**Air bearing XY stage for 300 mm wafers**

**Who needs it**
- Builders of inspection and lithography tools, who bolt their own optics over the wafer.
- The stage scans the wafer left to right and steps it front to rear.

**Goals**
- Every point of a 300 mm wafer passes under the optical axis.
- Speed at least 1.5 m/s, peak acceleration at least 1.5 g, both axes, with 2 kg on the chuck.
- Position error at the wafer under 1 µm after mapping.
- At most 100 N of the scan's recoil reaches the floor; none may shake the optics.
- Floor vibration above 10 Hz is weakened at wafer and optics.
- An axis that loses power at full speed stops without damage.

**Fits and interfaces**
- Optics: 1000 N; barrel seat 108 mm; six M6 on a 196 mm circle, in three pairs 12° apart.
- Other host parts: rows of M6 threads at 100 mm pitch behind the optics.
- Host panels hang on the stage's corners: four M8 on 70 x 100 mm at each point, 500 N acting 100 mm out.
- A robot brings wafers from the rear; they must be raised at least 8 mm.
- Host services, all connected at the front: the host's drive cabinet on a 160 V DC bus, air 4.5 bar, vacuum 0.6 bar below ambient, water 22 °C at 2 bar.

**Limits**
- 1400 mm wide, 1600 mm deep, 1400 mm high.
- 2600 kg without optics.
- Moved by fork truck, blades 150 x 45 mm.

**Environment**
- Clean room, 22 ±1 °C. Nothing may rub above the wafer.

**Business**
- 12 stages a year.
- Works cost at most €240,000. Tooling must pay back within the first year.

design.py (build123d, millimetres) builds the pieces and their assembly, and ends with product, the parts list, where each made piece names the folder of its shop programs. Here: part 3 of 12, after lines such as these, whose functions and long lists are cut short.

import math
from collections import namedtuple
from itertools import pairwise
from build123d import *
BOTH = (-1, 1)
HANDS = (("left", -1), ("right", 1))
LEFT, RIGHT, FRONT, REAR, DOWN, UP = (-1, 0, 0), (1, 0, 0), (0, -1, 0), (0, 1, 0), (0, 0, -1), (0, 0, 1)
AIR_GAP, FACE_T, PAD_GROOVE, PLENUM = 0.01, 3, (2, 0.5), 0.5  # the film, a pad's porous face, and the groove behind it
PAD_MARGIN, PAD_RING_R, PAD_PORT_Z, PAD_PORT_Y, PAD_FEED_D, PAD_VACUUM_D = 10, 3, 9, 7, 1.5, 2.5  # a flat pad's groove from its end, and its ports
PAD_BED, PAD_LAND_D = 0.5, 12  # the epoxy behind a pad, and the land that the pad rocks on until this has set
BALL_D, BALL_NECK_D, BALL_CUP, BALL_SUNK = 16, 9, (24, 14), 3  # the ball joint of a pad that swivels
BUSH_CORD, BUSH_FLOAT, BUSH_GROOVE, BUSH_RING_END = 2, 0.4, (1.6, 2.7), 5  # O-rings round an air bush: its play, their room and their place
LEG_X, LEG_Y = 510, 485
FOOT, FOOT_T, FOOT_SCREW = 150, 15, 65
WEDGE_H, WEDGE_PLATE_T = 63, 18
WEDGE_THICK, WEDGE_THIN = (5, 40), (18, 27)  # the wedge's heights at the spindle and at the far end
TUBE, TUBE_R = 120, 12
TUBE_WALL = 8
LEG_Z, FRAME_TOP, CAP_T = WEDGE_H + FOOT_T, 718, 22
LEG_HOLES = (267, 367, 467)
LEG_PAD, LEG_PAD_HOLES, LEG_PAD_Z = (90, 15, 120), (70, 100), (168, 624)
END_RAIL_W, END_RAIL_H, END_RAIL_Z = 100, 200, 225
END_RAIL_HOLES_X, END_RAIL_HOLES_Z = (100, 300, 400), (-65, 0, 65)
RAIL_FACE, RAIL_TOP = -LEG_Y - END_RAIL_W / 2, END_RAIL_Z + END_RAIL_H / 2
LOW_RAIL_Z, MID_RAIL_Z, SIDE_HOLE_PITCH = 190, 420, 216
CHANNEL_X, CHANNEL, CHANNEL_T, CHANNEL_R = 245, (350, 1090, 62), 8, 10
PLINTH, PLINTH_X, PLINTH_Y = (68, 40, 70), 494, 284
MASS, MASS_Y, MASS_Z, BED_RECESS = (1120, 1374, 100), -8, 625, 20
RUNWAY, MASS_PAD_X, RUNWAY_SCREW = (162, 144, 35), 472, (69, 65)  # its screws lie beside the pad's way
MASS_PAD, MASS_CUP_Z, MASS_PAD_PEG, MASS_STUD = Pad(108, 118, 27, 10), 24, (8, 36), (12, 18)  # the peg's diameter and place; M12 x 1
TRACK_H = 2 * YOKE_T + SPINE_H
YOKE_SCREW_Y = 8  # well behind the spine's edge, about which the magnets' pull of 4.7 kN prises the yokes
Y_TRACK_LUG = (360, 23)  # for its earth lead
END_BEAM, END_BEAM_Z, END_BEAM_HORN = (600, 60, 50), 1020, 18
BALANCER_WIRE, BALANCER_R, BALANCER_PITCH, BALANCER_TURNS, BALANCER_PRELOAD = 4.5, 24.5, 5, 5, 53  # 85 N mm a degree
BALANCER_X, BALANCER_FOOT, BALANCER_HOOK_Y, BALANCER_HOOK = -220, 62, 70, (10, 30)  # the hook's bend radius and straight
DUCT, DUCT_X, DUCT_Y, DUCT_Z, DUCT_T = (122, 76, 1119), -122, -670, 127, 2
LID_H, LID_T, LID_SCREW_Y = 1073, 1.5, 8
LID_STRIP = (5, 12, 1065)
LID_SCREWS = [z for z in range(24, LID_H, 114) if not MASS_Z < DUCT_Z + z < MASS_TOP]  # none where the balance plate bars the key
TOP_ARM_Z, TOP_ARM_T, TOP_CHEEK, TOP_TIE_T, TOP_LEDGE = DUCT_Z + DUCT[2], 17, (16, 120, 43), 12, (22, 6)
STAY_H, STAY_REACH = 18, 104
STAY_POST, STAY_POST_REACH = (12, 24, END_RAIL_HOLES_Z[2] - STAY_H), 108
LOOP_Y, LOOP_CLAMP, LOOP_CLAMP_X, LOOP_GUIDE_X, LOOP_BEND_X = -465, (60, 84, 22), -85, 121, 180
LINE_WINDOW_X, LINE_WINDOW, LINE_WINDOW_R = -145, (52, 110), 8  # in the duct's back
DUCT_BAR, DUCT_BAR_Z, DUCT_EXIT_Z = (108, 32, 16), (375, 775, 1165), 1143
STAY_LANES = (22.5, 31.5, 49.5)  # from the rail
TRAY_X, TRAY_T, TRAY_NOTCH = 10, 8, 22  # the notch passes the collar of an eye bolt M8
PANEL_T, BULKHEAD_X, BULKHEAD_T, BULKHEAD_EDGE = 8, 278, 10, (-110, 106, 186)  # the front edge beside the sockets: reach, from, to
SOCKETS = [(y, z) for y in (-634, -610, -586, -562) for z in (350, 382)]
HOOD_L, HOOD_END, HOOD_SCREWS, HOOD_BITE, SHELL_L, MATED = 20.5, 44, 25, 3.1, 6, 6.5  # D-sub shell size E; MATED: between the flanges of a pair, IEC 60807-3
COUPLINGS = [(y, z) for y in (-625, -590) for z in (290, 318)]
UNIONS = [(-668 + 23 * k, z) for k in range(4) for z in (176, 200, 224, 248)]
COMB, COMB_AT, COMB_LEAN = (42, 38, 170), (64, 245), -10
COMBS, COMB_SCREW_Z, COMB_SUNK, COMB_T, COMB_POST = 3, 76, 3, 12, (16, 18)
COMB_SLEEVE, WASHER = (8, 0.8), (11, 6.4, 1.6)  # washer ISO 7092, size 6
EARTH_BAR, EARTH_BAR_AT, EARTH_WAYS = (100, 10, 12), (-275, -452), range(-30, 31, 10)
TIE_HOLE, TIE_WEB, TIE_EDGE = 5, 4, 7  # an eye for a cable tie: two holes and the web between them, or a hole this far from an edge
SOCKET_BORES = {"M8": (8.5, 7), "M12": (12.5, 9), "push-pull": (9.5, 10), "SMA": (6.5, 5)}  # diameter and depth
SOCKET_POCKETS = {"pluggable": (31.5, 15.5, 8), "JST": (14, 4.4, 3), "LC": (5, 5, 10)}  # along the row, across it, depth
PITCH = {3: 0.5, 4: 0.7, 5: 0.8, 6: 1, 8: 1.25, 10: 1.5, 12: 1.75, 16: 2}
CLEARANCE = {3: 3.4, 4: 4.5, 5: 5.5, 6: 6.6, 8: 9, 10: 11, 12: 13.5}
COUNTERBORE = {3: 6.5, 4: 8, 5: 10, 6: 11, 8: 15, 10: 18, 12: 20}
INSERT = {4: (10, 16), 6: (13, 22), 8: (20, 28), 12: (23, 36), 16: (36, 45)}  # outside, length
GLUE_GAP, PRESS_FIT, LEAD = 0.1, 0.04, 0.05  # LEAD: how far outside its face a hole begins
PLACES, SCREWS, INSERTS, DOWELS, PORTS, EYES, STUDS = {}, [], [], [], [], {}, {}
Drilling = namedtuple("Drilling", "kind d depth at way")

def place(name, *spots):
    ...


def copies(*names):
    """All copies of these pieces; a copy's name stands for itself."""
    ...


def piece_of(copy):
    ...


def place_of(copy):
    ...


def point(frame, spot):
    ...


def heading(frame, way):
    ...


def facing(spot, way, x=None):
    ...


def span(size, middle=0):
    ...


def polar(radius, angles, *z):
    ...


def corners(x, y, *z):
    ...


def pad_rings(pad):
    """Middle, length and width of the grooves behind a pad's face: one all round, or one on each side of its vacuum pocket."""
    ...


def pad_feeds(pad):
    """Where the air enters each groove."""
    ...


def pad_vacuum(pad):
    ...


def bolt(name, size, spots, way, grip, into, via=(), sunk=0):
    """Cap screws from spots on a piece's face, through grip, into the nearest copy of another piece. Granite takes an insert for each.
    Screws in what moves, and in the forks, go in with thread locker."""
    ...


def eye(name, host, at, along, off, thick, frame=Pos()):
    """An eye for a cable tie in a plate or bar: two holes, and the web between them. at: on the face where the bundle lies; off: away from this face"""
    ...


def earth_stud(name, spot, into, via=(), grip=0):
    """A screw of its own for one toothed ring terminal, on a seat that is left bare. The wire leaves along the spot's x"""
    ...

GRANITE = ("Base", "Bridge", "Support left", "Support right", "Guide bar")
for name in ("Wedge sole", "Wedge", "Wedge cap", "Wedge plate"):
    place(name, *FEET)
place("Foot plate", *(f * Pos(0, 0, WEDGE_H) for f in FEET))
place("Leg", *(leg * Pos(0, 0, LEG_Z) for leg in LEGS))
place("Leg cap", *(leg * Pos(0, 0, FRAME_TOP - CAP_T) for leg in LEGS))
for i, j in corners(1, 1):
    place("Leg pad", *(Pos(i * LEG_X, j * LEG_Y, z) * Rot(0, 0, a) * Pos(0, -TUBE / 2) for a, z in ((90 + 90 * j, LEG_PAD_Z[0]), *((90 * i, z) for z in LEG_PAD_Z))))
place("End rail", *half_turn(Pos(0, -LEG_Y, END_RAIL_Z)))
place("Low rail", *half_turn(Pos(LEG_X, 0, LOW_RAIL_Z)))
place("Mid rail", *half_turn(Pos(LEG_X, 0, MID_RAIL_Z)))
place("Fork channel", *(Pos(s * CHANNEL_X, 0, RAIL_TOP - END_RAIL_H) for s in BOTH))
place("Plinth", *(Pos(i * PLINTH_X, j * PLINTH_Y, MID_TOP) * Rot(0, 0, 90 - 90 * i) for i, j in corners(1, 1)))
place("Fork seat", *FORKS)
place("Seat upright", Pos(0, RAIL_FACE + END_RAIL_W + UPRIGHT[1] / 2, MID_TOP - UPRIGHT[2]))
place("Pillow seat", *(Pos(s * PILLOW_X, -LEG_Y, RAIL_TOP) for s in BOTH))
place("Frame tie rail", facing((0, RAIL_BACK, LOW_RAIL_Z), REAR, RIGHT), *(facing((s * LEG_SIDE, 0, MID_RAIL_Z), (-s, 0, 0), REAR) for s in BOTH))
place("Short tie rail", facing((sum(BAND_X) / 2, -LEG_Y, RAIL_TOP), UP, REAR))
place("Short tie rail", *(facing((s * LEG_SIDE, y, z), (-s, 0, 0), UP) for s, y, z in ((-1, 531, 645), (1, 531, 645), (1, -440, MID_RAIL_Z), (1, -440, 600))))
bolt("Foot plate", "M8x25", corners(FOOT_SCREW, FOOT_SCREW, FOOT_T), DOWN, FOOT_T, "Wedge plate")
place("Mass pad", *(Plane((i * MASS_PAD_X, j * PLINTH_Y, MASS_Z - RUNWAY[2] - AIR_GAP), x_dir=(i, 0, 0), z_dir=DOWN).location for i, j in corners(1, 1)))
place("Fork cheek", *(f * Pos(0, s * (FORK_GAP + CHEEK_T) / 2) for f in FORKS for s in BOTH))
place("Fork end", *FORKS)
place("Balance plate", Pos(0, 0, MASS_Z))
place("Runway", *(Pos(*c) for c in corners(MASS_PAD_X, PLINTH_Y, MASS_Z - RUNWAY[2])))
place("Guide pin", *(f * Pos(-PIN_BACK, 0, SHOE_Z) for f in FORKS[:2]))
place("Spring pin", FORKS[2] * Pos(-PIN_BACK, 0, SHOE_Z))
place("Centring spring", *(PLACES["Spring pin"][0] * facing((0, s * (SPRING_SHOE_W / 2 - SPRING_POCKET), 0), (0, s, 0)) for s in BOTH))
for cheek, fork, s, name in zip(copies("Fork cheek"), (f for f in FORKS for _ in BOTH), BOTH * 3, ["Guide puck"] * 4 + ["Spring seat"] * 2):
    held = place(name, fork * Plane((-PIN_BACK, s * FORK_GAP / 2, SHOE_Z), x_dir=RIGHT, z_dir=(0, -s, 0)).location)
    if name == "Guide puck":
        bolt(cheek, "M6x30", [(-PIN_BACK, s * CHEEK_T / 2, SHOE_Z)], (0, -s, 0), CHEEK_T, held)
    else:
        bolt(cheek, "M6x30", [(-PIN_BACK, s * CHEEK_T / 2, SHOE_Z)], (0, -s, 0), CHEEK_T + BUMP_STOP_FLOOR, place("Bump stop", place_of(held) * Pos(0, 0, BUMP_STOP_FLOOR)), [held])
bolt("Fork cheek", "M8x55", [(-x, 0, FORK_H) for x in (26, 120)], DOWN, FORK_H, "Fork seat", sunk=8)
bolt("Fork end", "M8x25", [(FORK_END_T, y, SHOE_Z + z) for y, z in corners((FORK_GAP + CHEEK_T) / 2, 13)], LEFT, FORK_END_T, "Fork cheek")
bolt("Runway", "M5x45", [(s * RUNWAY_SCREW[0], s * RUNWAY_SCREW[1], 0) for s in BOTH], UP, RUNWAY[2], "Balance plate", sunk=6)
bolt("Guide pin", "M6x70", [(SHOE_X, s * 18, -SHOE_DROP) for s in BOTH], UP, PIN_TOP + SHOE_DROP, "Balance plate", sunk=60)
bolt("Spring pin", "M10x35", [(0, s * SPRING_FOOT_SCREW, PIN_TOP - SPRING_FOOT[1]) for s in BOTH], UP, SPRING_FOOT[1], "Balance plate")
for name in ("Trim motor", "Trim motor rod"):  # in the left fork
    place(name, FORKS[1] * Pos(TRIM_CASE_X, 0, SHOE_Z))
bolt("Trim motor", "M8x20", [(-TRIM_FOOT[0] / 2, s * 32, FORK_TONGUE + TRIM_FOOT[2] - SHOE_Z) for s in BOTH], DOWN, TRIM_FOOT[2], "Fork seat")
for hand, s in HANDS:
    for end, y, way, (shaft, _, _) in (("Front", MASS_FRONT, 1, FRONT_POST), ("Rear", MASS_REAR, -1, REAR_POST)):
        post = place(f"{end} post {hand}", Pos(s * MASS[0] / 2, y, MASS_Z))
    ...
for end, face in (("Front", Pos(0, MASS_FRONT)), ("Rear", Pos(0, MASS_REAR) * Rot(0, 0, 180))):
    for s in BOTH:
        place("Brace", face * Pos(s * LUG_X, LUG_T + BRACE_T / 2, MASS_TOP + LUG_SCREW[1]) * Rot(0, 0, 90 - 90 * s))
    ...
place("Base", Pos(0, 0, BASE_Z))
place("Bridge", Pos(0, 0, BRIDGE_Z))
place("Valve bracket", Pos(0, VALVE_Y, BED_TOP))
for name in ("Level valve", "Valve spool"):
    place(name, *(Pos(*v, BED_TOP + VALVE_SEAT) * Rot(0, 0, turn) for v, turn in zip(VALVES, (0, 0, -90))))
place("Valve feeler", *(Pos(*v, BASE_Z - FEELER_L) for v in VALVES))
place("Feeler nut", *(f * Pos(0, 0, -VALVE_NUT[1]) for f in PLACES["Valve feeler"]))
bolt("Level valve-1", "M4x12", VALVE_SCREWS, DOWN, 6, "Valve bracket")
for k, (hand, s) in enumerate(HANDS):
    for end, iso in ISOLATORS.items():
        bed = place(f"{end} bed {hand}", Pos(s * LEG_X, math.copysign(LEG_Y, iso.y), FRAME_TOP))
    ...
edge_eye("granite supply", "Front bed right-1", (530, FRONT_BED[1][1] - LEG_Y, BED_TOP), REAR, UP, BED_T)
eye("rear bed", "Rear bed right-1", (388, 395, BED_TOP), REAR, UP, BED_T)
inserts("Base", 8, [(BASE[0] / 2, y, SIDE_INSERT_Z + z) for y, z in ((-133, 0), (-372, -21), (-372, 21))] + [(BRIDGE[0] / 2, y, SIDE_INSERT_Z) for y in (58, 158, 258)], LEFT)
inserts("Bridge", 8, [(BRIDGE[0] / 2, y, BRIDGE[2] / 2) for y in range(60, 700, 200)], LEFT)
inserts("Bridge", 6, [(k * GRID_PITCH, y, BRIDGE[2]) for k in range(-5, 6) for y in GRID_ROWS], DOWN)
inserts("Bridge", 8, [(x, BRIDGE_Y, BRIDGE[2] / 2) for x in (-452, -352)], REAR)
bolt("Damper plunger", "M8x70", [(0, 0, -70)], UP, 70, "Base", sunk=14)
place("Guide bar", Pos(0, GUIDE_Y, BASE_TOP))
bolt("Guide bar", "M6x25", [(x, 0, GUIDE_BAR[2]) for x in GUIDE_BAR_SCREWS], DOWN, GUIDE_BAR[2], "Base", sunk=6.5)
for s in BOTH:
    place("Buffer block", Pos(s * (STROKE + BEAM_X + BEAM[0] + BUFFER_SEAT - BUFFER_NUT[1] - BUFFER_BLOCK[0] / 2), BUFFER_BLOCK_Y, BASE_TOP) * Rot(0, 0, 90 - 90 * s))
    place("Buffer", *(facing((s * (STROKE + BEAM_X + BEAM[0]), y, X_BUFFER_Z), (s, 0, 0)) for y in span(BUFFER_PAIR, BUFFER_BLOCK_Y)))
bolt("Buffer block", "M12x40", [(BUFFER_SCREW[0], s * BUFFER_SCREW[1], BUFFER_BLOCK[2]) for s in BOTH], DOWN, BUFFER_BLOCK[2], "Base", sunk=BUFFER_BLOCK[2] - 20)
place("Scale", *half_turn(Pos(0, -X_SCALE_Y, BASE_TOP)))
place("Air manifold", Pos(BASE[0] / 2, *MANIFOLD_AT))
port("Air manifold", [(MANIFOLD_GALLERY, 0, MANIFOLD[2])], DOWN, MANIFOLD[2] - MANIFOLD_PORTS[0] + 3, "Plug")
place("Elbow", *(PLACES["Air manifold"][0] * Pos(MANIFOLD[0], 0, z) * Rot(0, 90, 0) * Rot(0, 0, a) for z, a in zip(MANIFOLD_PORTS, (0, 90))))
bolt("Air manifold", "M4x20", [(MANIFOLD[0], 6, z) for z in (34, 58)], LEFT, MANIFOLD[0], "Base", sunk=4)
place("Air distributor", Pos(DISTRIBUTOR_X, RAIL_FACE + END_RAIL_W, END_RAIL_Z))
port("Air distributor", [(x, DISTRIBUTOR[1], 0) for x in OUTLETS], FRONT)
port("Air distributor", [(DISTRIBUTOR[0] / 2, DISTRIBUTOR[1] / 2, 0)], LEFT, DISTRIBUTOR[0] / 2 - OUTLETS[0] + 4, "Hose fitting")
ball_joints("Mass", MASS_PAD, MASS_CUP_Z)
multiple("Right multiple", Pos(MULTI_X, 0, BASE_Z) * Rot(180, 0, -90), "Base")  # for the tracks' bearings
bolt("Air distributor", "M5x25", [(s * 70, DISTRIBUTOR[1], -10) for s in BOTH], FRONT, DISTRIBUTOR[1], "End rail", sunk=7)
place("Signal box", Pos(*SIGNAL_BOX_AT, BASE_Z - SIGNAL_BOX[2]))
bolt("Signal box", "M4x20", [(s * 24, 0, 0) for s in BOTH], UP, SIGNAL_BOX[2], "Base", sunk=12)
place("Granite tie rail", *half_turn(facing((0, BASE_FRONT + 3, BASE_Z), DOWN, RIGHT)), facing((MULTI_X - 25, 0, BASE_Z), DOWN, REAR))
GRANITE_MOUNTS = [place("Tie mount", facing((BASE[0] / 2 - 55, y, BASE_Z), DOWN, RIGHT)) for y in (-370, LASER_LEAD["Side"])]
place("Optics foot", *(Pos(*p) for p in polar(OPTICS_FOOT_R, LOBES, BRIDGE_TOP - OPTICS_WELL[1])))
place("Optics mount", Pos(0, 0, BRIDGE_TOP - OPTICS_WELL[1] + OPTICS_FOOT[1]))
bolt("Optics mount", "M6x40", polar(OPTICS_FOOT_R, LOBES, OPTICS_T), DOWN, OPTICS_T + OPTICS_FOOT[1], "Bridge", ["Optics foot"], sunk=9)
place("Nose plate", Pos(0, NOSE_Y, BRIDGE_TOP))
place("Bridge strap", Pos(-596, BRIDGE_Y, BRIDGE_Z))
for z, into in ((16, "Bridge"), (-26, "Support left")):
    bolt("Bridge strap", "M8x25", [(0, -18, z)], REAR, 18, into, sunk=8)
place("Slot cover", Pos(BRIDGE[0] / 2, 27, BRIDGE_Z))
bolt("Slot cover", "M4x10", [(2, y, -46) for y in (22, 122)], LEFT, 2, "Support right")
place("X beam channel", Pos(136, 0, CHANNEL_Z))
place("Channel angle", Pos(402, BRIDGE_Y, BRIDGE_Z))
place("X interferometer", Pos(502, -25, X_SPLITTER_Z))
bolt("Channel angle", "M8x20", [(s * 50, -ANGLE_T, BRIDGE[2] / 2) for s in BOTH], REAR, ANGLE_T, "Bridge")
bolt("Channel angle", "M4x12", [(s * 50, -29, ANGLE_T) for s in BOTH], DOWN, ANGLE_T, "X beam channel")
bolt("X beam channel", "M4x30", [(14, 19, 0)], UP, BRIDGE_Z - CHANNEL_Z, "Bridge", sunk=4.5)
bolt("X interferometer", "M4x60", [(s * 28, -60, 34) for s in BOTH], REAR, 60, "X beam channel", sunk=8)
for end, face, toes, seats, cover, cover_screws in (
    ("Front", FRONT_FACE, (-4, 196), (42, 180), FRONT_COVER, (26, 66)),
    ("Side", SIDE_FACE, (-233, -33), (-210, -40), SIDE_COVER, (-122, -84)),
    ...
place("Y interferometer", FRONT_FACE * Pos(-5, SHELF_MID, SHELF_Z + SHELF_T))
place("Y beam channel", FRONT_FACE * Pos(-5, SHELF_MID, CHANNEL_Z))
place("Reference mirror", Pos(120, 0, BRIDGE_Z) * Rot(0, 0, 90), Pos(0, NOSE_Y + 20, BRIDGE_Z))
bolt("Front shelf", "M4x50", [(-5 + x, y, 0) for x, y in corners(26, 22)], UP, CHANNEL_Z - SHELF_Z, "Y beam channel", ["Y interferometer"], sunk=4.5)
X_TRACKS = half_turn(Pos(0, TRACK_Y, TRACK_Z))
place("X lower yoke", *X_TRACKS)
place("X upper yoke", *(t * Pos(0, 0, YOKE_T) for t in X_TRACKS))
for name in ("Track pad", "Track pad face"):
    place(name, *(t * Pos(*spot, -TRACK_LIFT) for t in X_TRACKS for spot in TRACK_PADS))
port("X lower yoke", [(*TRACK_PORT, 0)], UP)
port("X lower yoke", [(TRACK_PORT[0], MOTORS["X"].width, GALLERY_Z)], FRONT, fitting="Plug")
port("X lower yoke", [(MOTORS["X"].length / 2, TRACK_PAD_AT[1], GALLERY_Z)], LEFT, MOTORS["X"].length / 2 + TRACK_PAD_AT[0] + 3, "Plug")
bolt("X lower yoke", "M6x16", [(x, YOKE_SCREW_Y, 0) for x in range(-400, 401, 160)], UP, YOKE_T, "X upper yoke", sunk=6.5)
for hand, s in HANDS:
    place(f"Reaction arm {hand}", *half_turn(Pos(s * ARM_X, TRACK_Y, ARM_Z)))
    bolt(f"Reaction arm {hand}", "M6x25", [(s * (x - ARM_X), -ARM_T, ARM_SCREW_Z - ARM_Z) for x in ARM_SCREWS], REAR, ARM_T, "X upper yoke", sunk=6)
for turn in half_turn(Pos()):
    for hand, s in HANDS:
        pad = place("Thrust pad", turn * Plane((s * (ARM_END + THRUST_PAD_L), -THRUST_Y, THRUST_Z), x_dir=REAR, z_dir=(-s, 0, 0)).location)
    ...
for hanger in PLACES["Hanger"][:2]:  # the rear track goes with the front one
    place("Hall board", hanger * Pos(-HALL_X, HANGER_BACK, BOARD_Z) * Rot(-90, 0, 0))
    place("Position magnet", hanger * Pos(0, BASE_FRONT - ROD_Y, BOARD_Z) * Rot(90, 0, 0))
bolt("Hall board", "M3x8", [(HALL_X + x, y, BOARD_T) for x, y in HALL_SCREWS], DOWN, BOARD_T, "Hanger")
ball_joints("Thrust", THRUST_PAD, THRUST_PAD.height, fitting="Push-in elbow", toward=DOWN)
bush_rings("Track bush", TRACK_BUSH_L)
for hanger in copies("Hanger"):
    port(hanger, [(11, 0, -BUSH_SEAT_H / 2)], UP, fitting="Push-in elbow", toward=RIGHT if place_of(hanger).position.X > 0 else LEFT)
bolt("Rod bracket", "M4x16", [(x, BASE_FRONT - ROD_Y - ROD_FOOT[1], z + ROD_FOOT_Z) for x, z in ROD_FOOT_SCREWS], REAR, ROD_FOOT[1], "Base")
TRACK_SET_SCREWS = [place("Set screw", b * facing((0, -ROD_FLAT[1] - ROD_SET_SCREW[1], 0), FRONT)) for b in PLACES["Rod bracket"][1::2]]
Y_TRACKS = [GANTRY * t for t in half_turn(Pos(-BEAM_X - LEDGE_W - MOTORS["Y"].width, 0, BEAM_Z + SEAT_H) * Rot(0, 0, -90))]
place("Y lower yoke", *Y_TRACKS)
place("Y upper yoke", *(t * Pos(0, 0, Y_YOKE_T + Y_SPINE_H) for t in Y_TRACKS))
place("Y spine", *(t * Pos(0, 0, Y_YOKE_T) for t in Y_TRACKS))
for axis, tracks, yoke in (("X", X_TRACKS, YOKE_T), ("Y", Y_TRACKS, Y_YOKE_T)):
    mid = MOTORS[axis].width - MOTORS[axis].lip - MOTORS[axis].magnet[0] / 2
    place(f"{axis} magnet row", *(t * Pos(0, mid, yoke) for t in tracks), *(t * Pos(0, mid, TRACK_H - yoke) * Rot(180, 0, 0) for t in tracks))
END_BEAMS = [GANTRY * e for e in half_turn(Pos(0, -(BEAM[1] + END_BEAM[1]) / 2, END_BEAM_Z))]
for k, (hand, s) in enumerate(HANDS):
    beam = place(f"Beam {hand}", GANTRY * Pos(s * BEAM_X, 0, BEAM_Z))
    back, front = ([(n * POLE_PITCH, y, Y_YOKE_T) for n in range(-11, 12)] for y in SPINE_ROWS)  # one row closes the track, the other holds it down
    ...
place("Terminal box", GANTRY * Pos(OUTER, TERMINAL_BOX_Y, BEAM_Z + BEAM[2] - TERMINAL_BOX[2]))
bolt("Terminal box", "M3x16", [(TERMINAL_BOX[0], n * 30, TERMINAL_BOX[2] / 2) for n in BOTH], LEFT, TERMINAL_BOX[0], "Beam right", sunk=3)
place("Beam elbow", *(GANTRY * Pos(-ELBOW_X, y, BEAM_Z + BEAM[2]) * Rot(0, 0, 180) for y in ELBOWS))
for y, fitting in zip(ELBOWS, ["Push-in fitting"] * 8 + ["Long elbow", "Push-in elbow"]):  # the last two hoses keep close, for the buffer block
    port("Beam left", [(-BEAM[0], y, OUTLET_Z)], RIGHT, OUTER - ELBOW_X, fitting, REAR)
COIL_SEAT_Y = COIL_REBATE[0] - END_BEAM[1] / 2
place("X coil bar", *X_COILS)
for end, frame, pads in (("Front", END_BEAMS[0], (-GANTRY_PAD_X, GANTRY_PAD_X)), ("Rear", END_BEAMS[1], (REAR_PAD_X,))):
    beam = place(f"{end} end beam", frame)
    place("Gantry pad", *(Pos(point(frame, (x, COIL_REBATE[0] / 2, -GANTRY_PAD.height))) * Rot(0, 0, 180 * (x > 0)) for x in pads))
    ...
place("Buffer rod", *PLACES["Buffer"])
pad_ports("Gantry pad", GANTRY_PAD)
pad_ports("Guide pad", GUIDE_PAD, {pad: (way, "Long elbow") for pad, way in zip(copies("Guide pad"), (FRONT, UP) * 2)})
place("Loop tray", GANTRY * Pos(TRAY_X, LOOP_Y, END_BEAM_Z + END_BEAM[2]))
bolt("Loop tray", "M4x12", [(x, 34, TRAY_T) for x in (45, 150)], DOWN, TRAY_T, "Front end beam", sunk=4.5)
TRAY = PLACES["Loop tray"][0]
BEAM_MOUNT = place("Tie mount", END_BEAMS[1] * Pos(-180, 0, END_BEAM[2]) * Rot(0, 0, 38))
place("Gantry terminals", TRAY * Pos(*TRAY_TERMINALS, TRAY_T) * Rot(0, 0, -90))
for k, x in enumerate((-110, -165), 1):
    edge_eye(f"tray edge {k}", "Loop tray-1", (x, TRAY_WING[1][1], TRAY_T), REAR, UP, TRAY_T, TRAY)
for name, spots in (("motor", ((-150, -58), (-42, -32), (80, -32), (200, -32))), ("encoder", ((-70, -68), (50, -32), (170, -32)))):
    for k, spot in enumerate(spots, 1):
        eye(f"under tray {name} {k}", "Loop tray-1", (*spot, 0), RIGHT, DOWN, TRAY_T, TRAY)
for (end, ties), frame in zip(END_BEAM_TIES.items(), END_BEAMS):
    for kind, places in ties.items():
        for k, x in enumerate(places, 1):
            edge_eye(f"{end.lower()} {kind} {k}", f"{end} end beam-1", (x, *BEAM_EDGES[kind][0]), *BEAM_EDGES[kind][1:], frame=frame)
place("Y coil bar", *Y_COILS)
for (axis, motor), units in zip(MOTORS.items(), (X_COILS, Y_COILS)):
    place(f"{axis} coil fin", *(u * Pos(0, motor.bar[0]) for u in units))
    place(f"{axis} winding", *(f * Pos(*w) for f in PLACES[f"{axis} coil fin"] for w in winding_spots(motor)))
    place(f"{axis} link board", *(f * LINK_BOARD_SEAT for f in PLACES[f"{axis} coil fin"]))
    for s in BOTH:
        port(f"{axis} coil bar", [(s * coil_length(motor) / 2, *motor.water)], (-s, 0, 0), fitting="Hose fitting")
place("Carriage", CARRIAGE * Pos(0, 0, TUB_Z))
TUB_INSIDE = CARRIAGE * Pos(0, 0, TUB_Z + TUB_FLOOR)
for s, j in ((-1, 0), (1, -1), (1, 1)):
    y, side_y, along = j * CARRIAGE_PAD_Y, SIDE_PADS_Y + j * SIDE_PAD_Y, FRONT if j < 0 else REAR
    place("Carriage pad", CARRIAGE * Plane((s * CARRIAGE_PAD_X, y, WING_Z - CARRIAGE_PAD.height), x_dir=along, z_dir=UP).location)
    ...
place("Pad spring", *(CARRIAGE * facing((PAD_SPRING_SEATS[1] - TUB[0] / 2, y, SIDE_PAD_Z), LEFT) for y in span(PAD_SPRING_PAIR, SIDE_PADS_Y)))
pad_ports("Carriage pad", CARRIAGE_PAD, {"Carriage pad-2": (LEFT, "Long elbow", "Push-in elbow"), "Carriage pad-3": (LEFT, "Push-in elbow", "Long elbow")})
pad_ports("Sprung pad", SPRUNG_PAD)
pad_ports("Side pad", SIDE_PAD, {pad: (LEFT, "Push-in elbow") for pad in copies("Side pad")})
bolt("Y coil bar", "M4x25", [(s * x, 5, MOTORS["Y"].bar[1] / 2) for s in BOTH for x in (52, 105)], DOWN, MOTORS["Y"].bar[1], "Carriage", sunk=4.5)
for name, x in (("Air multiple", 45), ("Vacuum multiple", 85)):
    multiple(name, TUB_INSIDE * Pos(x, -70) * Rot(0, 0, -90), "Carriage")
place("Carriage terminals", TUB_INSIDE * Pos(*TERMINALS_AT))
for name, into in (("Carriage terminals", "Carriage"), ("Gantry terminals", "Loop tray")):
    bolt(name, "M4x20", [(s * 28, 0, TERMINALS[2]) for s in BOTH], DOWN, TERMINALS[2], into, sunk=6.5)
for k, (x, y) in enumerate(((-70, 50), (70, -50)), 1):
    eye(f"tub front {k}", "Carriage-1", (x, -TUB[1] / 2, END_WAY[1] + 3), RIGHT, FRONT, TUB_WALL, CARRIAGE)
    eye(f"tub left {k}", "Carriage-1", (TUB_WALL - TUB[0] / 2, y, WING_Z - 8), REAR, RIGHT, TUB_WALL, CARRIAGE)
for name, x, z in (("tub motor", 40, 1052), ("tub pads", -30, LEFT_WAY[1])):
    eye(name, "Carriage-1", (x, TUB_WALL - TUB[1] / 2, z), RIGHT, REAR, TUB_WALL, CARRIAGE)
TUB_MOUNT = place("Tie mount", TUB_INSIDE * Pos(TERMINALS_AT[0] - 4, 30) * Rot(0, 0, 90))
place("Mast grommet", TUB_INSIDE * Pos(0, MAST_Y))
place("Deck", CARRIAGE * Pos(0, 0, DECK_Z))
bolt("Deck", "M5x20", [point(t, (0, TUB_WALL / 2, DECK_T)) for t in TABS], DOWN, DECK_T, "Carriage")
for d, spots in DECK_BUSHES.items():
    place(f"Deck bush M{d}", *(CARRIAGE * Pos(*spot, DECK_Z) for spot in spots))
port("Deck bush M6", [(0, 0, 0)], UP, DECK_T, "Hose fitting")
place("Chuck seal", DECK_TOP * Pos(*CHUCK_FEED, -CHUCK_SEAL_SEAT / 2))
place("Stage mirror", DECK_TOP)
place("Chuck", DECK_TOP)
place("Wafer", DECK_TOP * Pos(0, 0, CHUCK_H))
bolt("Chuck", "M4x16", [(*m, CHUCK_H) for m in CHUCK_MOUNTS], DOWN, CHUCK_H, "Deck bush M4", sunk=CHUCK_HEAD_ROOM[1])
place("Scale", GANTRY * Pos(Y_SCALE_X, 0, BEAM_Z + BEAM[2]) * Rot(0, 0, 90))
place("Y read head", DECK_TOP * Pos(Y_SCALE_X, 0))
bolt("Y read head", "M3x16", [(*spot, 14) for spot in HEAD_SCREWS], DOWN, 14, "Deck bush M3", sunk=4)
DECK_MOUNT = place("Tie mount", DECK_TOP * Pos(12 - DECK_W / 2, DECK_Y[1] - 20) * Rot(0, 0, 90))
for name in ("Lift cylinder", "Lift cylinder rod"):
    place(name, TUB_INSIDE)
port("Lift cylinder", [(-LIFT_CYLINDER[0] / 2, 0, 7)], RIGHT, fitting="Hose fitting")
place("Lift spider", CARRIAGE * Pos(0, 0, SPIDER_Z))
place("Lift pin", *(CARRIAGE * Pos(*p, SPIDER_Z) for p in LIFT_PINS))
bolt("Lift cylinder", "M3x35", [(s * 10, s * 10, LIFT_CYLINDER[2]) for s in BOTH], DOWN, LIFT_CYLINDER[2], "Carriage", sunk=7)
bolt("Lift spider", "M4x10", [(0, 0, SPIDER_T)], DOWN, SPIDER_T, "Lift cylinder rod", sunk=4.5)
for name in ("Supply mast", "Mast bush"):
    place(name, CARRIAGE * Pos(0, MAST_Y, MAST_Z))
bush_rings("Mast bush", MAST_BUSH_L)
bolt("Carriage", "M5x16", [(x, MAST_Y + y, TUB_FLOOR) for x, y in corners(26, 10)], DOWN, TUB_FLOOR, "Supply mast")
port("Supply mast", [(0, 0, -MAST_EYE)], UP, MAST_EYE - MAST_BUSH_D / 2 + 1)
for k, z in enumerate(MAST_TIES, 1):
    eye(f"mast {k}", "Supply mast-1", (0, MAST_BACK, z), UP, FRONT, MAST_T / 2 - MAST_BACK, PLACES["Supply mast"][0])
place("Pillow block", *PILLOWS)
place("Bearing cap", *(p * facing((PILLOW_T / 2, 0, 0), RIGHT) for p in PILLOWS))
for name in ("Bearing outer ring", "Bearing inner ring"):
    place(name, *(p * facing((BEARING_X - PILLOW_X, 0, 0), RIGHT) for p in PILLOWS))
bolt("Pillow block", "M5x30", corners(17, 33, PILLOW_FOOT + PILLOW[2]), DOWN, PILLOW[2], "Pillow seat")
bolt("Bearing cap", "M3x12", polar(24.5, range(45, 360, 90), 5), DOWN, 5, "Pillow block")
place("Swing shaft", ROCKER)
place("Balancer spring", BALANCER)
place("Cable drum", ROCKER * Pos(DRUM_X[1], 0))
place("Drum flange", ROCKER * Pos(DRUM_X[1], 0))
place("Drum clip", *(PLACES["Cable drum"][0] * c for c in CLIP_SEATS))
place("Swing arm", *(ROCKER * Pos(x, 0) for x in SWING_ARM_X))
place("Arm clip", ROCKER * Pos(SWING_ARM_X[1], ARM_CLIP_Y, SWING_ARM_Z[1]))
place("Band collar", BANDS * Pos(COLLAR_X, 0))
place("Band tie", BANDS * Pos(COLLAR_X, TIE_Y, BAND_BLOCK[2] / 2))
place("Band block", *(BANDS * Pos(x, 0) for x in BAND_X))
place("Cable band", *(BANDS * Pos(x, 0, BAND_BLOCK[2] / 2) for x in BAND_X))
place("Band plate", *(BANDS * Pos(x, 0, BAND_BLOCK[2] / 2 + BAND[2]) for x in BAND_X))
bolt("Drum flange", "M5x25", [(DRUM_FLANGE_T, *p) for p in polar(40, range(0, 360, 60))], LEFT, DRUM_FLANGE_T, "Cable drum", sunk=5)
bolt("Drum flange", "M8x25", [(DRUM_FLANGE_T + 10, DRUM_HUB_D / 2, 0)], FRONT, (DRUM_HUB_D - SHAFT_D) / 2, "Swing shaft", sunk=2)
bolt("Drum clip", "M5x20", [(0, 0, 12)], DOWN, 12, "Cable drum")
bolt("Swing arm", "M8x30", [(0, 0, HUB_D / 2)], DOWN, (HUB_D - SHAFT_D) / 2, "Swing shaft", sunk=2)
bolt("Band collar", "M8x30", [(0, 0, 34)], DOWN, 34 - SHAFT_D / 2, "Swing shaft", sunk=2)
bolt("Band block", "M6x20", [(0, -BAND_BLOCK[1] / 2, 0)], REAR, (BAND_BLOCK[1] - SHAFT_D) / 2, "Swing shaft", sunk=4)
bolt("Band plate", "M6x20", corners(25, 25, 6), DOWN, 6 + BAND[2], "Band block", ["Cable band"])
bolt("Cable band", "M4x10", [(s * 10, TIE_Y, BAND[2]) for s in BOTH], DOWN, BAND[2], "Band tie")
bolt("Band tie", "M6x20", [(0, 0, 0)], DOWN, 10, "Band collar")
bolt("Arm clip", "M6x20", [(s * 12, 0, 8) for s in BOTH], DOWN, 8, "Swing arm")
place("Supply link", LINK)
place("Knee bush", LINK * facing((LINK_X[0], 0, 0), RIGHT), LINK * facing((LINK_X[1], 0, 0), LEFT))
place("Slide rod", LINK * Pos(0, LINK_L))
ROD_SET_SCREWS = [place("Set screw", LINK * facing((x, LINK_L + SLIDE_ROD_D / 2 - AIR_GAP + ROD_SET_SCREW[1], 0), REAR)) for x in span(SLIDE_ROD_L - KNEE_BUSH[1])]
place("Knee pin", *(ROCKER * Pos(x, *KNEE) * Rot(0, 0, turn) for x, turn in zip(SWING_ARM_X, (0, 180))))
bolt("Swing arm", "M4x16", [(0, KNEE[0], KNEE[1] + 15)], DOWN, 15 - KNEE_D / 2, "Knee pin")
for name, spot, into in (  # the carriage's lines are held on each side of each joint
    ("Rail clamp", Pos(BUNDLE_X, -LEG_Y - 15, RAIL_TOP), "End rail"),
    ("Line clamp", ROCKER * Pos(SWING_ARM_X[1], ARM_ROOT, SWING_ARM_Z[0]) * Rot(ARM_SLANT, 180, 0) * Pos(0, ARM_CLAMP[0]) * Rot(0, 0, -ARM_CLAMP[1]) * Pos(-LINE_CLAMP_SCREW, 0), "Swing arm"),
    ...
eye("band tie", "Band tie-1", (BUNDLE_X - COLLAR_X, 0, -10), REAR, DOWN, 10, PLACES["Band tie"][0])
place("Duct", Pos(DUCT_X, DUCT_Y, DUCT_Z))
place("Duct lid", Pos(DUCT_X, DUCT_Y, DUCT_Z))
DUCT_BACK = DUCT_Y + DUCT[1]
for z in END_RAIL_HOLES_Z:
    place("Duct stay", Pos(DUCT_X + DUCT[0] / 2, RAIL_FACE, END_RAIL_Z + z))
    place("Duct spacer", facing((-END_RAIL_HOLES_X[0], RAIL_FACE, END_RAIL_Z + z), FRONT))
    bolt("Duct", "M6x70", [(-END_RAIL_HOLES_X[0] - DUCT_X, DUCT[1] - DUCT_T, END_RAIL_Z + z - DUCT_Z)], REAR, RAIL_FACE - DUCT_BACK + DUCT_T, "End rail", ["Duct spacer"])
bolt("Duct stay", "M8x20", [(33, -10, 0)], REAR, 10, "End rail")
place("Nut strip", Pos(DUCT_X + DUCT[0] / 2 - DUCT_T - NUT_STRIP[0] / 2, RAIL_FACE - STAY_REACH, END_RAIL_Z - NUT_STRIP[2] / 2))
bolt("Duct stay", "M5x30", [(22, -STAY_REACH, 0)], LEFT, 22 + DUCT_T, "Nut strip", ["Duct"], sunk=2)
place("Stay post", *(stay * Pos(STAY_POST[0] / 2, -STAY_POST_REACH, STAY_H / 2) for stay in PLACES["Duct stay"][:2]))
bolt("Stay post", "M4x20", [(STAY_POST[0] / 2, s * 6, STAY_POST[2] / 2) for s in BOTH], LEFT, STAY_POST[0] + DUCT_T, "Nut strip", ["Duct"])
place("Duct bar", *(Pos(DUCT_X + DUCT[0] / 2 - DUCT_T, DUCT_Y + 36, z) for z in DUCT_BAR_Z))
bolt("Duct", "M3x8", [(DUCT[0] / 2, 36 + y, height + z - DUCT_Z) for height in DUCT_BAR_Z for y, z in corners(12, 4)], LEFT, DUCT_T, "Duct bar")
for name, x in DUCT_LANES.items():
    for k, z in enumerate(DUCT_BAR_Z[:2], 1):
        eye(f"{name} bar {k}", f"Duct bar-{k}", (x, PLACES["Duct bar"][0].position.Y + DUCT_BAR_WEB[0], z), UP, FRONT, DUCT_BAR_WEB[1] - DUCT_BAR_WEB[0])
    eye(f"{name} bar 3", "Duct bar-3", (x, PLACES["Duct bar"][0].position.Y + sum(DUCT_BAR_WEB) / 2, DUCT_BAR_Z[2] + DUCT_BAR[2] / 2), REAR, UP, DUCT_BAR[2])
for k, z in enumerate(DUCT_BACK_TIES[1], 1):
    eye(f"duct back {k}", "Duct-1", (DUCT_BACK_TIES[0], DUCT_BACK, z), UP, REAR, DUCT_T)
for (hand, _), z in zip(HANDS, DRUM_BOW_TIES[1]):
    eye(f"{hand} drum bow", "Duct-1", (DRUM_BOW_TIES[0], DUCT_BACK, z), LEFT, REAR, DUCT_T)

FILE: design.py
for k, stay in enumerate(copies("Duct stay"), 1):
    for lane, y in zip("abc", STAY_LANES):
        eye(f"stay {k}{lane}", stay, (STAY_POST[0] / 2, -y, STAY_H / 2), LEFT, UP, STAY_H, place_of(stay))
place("Top arm", Pos(DUCT_X, DUCT_Y, TOP_ARM_Z))
for s in BOTH:
    strip = place("Lid strip", Pos(DUCT_X + s * (DUCT[0] - 2 * DUCT_T - LID_STRIP[0]) / 2, DUCT_Y + LID_SCREW_Y, DUCT_Z))
    bolt("Duct lid", "M4x8", [(s * (DUCT[0] / 2 + LID_T), LID_SCREW_Y, z) for z in LID_SCREWS], (-s, 0, 0), LID_T + DUCT_T, strip, ["Duct"])
    cheek = place("Top cheek", Pos(DUCT_X + s * (DUCT[0] + TOP_CHEEK[0]) / 2, DUCT_Y, TOP_ARM_Z))
    bolt("Duct", "M6x12", [(s * (DUCT[0] / 2 - DUCT_T), y, DUCT[2] - 26) for y in (16, 56)], (s, 0, 0), DUCT_T, cheek)
    bolt("Top arm", "M5x20", [(s * (DUCT[0] + TOP_CHEEK[0]) / 2, y, TOP_ARM_T) for y in (34, 72, 108 if s < 0 else 88)], DOWN, TOP_ARM_T, cheek, sunk=5.5)
place("Top tie", Pos(DUCT_X, DUCT_BACK + TOP_TIE_T / 2, TOP_ARM_Z - TOP_CHEEK[2]))
bolt("Duct", "M6x12", [(s * 40, DUCT[1] - DUCT_T, DUCT[2] - 26) for s in BOTH], REAR, DUCT_T, "Top tie")
bolt("Top arm", "M5x20", [(s * 22, DUCT[1] + TOP_TIE_T / 2, TOP_ARM_T) for s in BOTH], DOWN, TOP_ARM_T, "Top tie", sunk=5.5)
LOOP_SCREWS = [(0, s * (LOOP_CLAMP[1] / 2 - 6), LOOP_CLAMP[2]) for s in BOTH]
UNDER_TOP_ARM = Pos(0, LOOP_Y, TOP_ARM_Z) * Rot(180, 0, 0)
bolt(place("Loop guide", UNDER_TOP_ARM * Pos(LOOP_GUIDE_X, 0)), "M4x20", LOOP_SCREWS, DOWN, LOOP_CLAMP[2], "Top arm", sunk=8)
for spot, into in ((UNDER_TOP_ARM * Pos(LOOP_CLAMP_X, 0) * Rot(0, 0, 180), "Top arm"), (TRAY * Pos(0, 0, TRAY_T), "Loop tray")):
    liner = place("Loop liner", spot)
    bolt(place("Loop clamp", spot), "M4x20", LOOP_SCREWS, DOWN, LOOP_CLAMP[2], into, [liner], sunk=8)
PANEL_FACE = RAIL_FACE - PANEL_T
place("Service panel", Pos(0, RAIL_FACE, END_RAIL_Z))
bolt("Service panel", "M6x12", [(x, -PANEL_T, z) for x in END_RAIL_HOLES_X[:2] for z in END_RAIL_HOLES_Z] + [(200, -PANEL_T, 0)], REAR, PANEL_T, "End rail", sunk=6)
for name, heights in (("Socket bulkhead", (58, 100, 141)), ("Union bulkhead", (-50, 25))):
    place(name, Pos(BULKHEAD_X, PANEL_FACE, END_RAIL_Z))
    bolt("Service panel", "M5x12", [(BULKHEAD_X + BULKHEAD_T / 2, 0, z) for z in heights], FRONT, PANEL_T, name, sunk=5.5)
place("Socket strip", Pos(BULKHEAD_X + BULKHEAD_T - MATED / 2, PANEL_FACE + BULKHEAD_EDGE[0], END_RAIL_Z))
bolt("Socket strip", "M3x8", [(0, -1.5, z - s * 5) for s, z in zip(BOTH, BULKHEAD_EDGE[1:])], REAR, 1.5, "Socket bulkhead")
place("Strain comb", *(Pos(COMB_AT[0], PANEL_FACE - k * COMB[1], COMB_AT[1]) * Rot(0, COMB_LEAN, 0) for k in range(COMBS)))
place("Comb sleeve", *(PLACES["Strain comb"][0] * facing((0, 0, s * COMB_SCREW_Z), FRONT) for s in BOTH))
COMB_SLEEVE_L = COMBS * COMB[1] - COMB_SUNK
place("Washer", *(p * Pos(0, 0, COMB_SLEEVE_L) for p in PLACES["Comb sleeve"]))
bolt("Washer", "M6x120", [(0, 0, WASHER[2])], DOWN, WASHER[2] + COMB_SLEEVE_L, "Service panel", ["Comb sleeve"])

place("Duct grommet", *(Pos(LINE_WINDOW_X, DUCT_BACK - DUCT_T, z) for z in (END_RAIL_Z, DUCT_EXIT_Z)))
place("Earth bar", Pos(*EARTH_BAR_AT, RAIL_TOP))
bolt("Earth bar", "M4x20", [(x, 0, EARTH_BAR[2]) for x in span(EARTH_BAR[0] - 12)], DOWN, EARTH_BAR[2], "End rail")
EARTH_MOUNT = place("Tie mount", Pos(EARTH_BAR_AT[0] + 25, RAIL_FACE + 24, RAIL_TOP) * Rot(0, 0, -70))
DUCT_STUD = facing((-168, DUCT_BACK, 312), REAR, LEFT)
earth_stud("duct", DUCT_STUD, place("Earth nut", DUCT_STUD * facing((0, 0, -DUCT_T), DOWN)), copies("Duct"), DUCT_T)
earth_stud("bulkhead", facing((BULKHEAD_X, PANEL_FACE - 18, 320), LEFT, DOWN), "Socket bulkhead")
earth_stud("balance plate", facing((-220, -550, MASS_Z), DOWN, RIGHT), "Balance plate")
earth_stud("carriage", TUB_INSIDE * facing((-5, -100, 0), UP, LEFT), "Carriage")
earth_stud("rear horn", END_BEAMS[1] * facing((-280, -15, END_BEAM[2] + END_BEAM_HORN), UP, RIGHT), "Rear end beam")
for end, (hand, _), beam, x_track, y_track in zip(("Front", "Rear"), HANDS, END_BEAMS, X_TRACKS, Y_TRACKS):
    earth_stud(f"{end.lower()} end beam", beam * facing((-262, COIL_SEAT_Y, 14), FRONT, RIGHT), f"{end} end beam")
    earth_stud(f"{end.lower()} track", x_track * facing((-120, YOKE_SCREW_Y, 0), DOWN, RIGHT), "X lower yoke")
    earth_stud(f"{hand} track", y_track * Pos(*Y_TRACK_LUG, TRACK_H), "Y upper yoke")
# The motors' leads end in sockets, so that no live pin is bare; the signals have the other gender and another pattern of contacts.
for names, spots in ((("Motor inlet", "Motor coupler"), SOCKETS[:4]), (("Panel socket", "Panel plug"), SOCKETS[4:])):
    for name, x, turn in zip(names, (BULKHEAD_T - MATED, BULKHEAD_T), (180, 0)):
        place(name, *(Pos(BULKHEAD_X + x, *s) * Rot(0, 0, turn) for s in spots))
place("Water coupling", *(facing((BULKHEAD_X + BULKHEAD_T, *c), RIGHT) for c in COUPLINGS))
place("Hose nut", *(facing((BULKHEAD_X, *c), LEFT) for c in COUPLINGS))
place("Push-in union", *(facing((BULKHEAD_X + BULKHEAD_T, *u), RIGHT) for u in UNIONS))
place("Release ring", *PLACES["Push-in union"])


# ======== Features that the pieces share; each works on the open BuildPart

CUT = Mode.SUBTRACT
FROM_FACE = (Align.CENTER, Align.CENTER, Align.MIN)
PLANES = {"X": (Plane.YZ, 1), "Y": (Plane.XZ, -1), "Z": (Plane.XY, 1)}  # sketches are in (y, z), (x, z) and (x, y)


def block(xs, ys, zs, mode=Mode.ADD):
    with Locations((sum(xs) / 2, sum(ys) / 2, sum(zs) / 2)):
        Box(*(abs(b - a) for a, b in (xs, ys, zs)), mode=mode)


def rect(us, vs, radius=0):
    return [(us[0], vs[0], radius), (us[1], vs[0], radius), (us[1], vs[1], radius), (us[0], vs[1], radius)]


def symmetric(half):
    """An outline from its half on the positive side."""
    return [*half, *((-p[0], *p[1:]) for p in reversed(half))]


def sketch(plane, outline):
    """A polygon through (u, v), or (u, v, corner radius)."""
    with BuildSketch(plane) as profile:
        Polygon(*(p[:2] for p in outline), align=None)
        for u, v, radius in (p for p in outline if len(p) > 2 and p[2]):
            fillet(profile.vertices().sort_by_distance((u, v, 0))[0], radius)
    return profile.sketch


def prism(axis, outline, ends, mode=Mode.ADD):
    plane, sign = PLANES[axis]
    extrude(sketch(plane.offset(sign * min(ends)), outline), abs(ends[1] - ends[0]), dir=plane.z_dir * sign, mode=mode)


def turned(outline, mode=Mode.ADD):
    """An outline of (radius, z), revolved about z."""
    revolve(sketch(Plane.XZ, outline), Axis.Z, mode=mode)


def boss(axis, d, ends, centres=((0, 0),), mode=Mode.ADD):
    plane, sign = PLANES[axis]
    with Locations(plane.offset(sign * sum(ends) / 2)), Locations(*centres):
        Cylinder(d / 2, abs(ends[1] - ends[0]), mode=mode)


def bore(axis, d, ends, centres=((0, 0),)):
    boss(axis, d, ends, centres, CUT)


def hexagon(flats):
    return polar(flats / math.sqrt(3), range(0, 360, 60))


def box_tube(axis, width, height, ends):
    prism(axis, rect(span(width), span(height), TUBE_R), ends)
    prism(axis, rect(span(width - 2 * TUBE_WALL), span(height - 2 * TUBE_WALL), TUBE_R - TUBE_WALL), ends, CUT)


def folded_u(width, web, lips, t, middle=0, radius=None):
    """Section of a sheet folded twice, inside radius t unless given: the web's outside at v = web, the legs ending at v = lips."""
    (a, b), inside, r = span(width, middle), web + math.copysign(t, lips - web), radius or t
    return [(a, lips), (a, web, r + t), (b, web, r + t), (b, lips), (b - t, lips), (b - t, inside, r), (a + t, inside, r), (a + t, lips)]


def line_window(x, z, ends):
    prism("Y", rect(span(LINE_WINDOW[0], x), span(LINE_WINDOW[1], z), LINE_WINDOW_R), ends, CUT)


def drillings(name):
    """The holes that screws, inserts, fittings, dowels and cable ties need in a piece, in its own coordinates: clear, counterbore, thread, core, insert, reamed and tie."""
    found = set()

    def note(copy, kind, d, depth, at, way):
        if piece_of(copy) == name and depth:
            back = place_of(copy).inverse()
            found.add(Drilling(kind, d, round(depth, 3), tuple(round(v, 4) for v in point(back, at)), tuple(round(v, 9) for v in heading(back, way))))

    for s in SCREWS:
        if s.sunk:
            note(s.through[0], "counterbore", COUNTERBORE[s.d], s.sunk, s.face, s.way)
        for copy in s.through:
            note(copy, "clear", CLEARANCE[s.d], s.grip + 1, s.face, s.way)
        if name not in GRANITE:
            mouth, bite = s.face + s.way * s.grip, s.length + s.sunk - s.grip
            note(s.into, "thread", s.d, math.ceil(bite + 1.5 * PITCH[s.d]), mouth, s.way)
            note(s.into, "core", s.d - PITCH[s.d], math.ceil(bite + 1.5 * PITCH[s.d]) + math.ceil(2 * PITCH[s.d]), mouth, s.way)
    for i in INSERTS:
        note(i.host, "insert", INSERT[i.d][0], INSERT[i.d][1], i.face, i.way)
    for p in PORTS:
        note(p.host, "thread", p.d, 6.5, p.face, p.way)
        note(p.host, "core", p.d - PITCH[p.d], p.core, p.face, p.way)
    for p in DOWELS:
        note(p.tight, "reamed", p.d, p.length - p.out + 2, p.face, p.way)
        note(p.free, "reamed", p.d, p.out + 2, p.face, -p.way)
    for e in EYES.values():
        for at, way, depth in e.holes:
            note(e.host, "tie", TIE_HOLE, depth, at, way)
    return sorted(found)


def mouths(name, kind, d):
    return [h.at for h in drillings(name) if (h.kind, h.d) == (kind, d)]


def sink(d, depth, spots, way):
    with Locations(*(facing(spot, way) * Pos(0, 0, -LEAD) for spot in spots)):
        Cylinder(d / 2, depth + LEAD, align=FROM_FACE, mode=CUT)


def tapped(d, depth, spots, way, drilled=None):
    """Blind threads that take no screw of the layout, each with its core hole."""
    sink(d, depth, spots, way)
    sink(d - PITCH[d], drilled or depth + math.ceil(2 * PITCH[d]), spots, way)


def socket(plug, spot, out, row=None):
    """The socket for this plug in a bought unit"""
    family = plug.split()[0]
    with Locations(facing(spot, -Vector(out), row)):
        if family in SOCKET_BORES:
            d, depth = SOCKET_BORES[family]
            Cylinder(d / 2, depth, align=FROM_FACE, mode=CUT)
            Cylinder(d / 2 - 2, depth, align=FROM_FACE)  # the contacts' carrier
        else:
            Box(*SOCKET_POCKETS[family], align=FROM_FACE, mode=CUT)


def ball_seats(d, pilot, depth, spots, way):
    """Cones of 90 degrees, each over a pilot hole."""
    sink(pilot, depth, spots, way)
    with Locations(*(facing(spot, way) for spot in spots)):
        Cone(d / 2, 0, d / 2, align=FROM_FACE, mode=CUT)


def drill(name, through=0):
    """Cuts a piece's drillings; through: the thickness of a plate whose threads go right through."""
    holes = drillings(name)
    for kind, d, depth, way in sorted({(h.kind, h.d, h.depth, h.way) for h in holes}, key=lambda size: size[1:], reverse=True):
        sink(d, max(depth, through * (kind == "thread")), [h.at for h in holes if (h.kind, h.d, h.depth, h.way) == (kind, d, depth, way)], way)


def drilled_block(name, size, through=0):
    with BuildPart() as part:
        Box(*size, align=FROM_FACE)
        drill(name, through)
    return part.part


def rims(part, *heights):
    """The outermost round edge at each of these heights."""
    return [part.edges().filter_by(GeomType.CIRCLE).filter_by_position(Axis.Z, z - 0.01, z + 0.01).sort_by(SortBy.RADIUS)[-1] for z in heights]


def sleeve(outside, inside, ends):
    with BuildPart() as part:
        boss("Z", outside, ends)
        bore("Z", inside, ends)
    return part.part


def pad_slab(pad, back):
    """An air pad's body, with its running face on z = 0. Its grooves lie behind the porous face, which is the restrictor:
    there is no dead volume between that and the film, and so no pneumatic hammer"""
    prism("Z", rect(span(pad.length), span(pad.width), pad.margin - 4), (FACE_T, back))
    with BuildSketch(Plane.XY.offset(FACE_T)) as grooves:
        for x, length, width in pad_rings(pad):
            with Locations((x, 0)):
                for grown, mode in ((PAD_GROOVE[0], Mode.ADD), (-PAD_GROOVE[0], CUT)):
                    RectangleRounded(length + grown, width + grown, PAD_RING_R + grown / 2, mode=mode)
    extrude(grooves.sketch, PAD_GROOVE[1], mode=CUT)
    bore("Z", PAD_FEED_D, (FACE_T, PAD_PORT_Z), pad_feeds(pad))
    if pad.pocket:
        bore("Z", PAD_VACUUM_D, (FACE_T, PAD_PORT_Z), [pad_vacuum(pad)])


def pad_face(pad):
    """Porous graphite, which takes a landing without scoring its way. It is glued on, and then lapped on its pad; its edges and the floor of its vacuum pocket are sealed with the glue"""
    with BuildPart() as part:
        prism("Z", rect(span(pad.length), span(pad.width), pad.margin - 4), (0, FACE_T))
        if pad.pocket:
            prism("Z", rect(*map(span, pad.pocket), 5), (0, PLENUM), CUT)
            bore("Z", PAD_VACUUM_D, (0, FACE_T), [pad_vacuum(pad)])
    return part.part


def bedded_pad(name, pad):
    """Sucked flat onto its way, it rocks on its land in a bed of epoxy; its screw is tightened when that has set"""
    with BuildPart() as part:
        pad_slab(pad, pad.height - PAD_BED)
        boss("Z", PAD_LAND_D, (PAD_PORT_Z, pad.height))
        drill(name)
    return part.part


def ball_cup():
    """Its rim is rolled over the ball"""
    with BuildPart() as part:
        boss("Z", BALL_CUP[0] - GLUE_GAP, (BALL_SUNK - BALL_CUP[1], BALL_SUNK))
        Sphere(BALL_D / 2 + 0.02, mode=CUT)
    return part.part


def ball_on_neck(length):
    Sphere(BALL_D / 2)
    boss("Z", BALL_NECK_D, (0, length))


def porous_bush(outside, inside, length):
    """Floats in its seat on two O-rings, and so aligns itself to the rod; air spreads between them and seeps through"""
    with BuildPart() as part:
        boss("X", outside - 2 * BUSH_FLOAT, span(length))
        for x in span(length - 2 * BUSH_RING_END):
            bore("X", outside, span(BUSH_GROOVE[1], x))
            boss("X", outside - 2 * BUSH_GROOVE[0], span(BUSH_GROOVE[1], x))
        bore("X", inside, span(length))
        chamfer(end_edges(part), 0.3)
    return part.part


def end_edges(part, axis=Axis.X):
    """The round edges at both ends of a piece that lies along an axis."""
    circles = part.edges().filter_by(GeomType.CIRCLE).group_by(axis)
    return circles[0] + circles[-1]


def plain_rod(part, d, ends):
    boss("X", d - 2 * AIR_GAP, ends)
    chamfer(end_edges(part), 1)


# ======== Frame


def wedge_layer(near, far):
    prism("X", [(-FOOT / 2, near[0]), (FOOT / 2, far[0]), (FOOT / 2, far[1]), (-FOOT / 2, near[1])], span(FOOT))
    prism("Z", rect(span(FOOT), span(FOOT), 5), (0, WEDGE_H), Mode.INTERSECT)


def make_wedge_sole():
    with BuildPart() as part:
        wedge_layer((0, WEDGE_THICK[0]), (0, WEDGE_THIN[0]))
    return part.part


def make_wedge():
    with BuildPart() as part:
        wedge_layer(WEDGE_THICK, WEDGE_THIN)
        prism("Y", [(u, v + 25) for u, v in hexagon(19)], (-FOOT / 2 - 22, -FOOT / 2))  # the spindle's head
    return part.part


def make_wedge_cap():
    with BuildPart() as part:
        wedge_layer((WEDGE_THICK[1], WEDGE_H - WEDGE_PLATE_T), (WEDGE_THIN[1], WEDGE_H - WEDGE_PLATE_T))
    return part.part


def make_wedge_plate():
    with BuildPart() as part:
        prism("Z", rect(span(FOOT), span(FOOT), 5), (WEDGE_H - WEDGE_PLATE_T, WEDGE_H))
        drill("Wedge plate")
    return part.part


def make_foot_plate():
    with BuildPart() as part:
        prism("Z", rect(span(FOOT), span(FOOT), 3), (0, FOOT_T))
        bore("Z", 16, (0, FOOT_T))  # vents the leg
        drill("Foot plate")
    return part.part


def make_leg():
    with BuildPart() as part:
        box_tube("Z", TUBE, TUBE, (0, FRAME_TOP - CAP_T - LEG_Z))
        spots = [(0, z - LEG_Z) for z in LEG_HOLES]  # M6
        bore("Y", 6, (-TUBE / 2, 0), spots)
        bore("X", 6, (0, TUBE / 2), spots)
    return part.part


def make_leg_cap():
    with BuildPart() as part:
        prism("Z", rect(span(TUBE), span(TUBE), TUBE_R), (0, CAP_T))
        drill("Leg cap", CAP_T)
    return part.part


def make_leg_pad():
    width, thick, height = LEG_PAD
    with BuildPart() as part:
        block(span(width), (-thick, 0), span(height))
        bore("Y", 8, (-thick, 0), corners(LEG_PAD_HOLES[0] / 2, LEG_PAD_HOLES[1] / 2))  # M8
    return part.part


def make_end_rail():
    with BuildPart() as part:
        box_tube("X", END_RAIL_W, END_RAIL_H, span(2 * LEG_X - TUBE))
        bore("Y", 6, (-END_RAIL_W / 2, 0), [(s * x, z) for s in BOTH for x in END_RAIL_HOLES_X for z in END_RAIL_HOLES_Z])  # M6
        bore("Z", BALANCER_WIRE + 0.2, (0, END_RAIL_H / 2), [(BALANCER_X, -BALANCER_R)])  # the balancer spring's foot
        drill("End rail")
    return part.part


def side_rail(port_z):
    box_tube("Y", TUBE, TUBE, span(2 * LEG_Y - TUBE))
    bore("X", 16, span(TUBE), [((k - 1.5) * SIDE_HOLE_PITCH, port_z) for k in range(4)])


def make_low_rail():
    with BuildPart() as part:
        side_rail(-22)
    return part.part


def make_mid_rail():
    with BuildPart() as part:
        side_rail(18)
        bore("X", 6, (0, TUBE / 2), [(y, -23) for y in range(-400, 401, 100)])  # M6
    return part.part


def make_fork_channel():
    width, length, height = CHANNEL
    with BuildPart() as part:
        prism("Y", folded_u(width, 0, -height, CHANNEL_T, radius=CHANNEL_R), span(length))
    return part.part


def make_plinth():
    (d, length), stud = MASS_STUD, MASS_PAD_X - PLINTH_X
    with BuildPart() as part:
        Box(*PLINTH, align=FROM_FACE)
        for size, depth in ((d, length + 5), (d - 1, length + 9)):  # M12 x 1
            sink(size, depth, [(stud, 0, PLINTH[2])], DOWN)
        sink(MASS_PAD_PEG[0] + 1, 10, [(stud + MASS_PAD_PEG[1], 0, PLINTH[2])], DOWN)
    return part.part
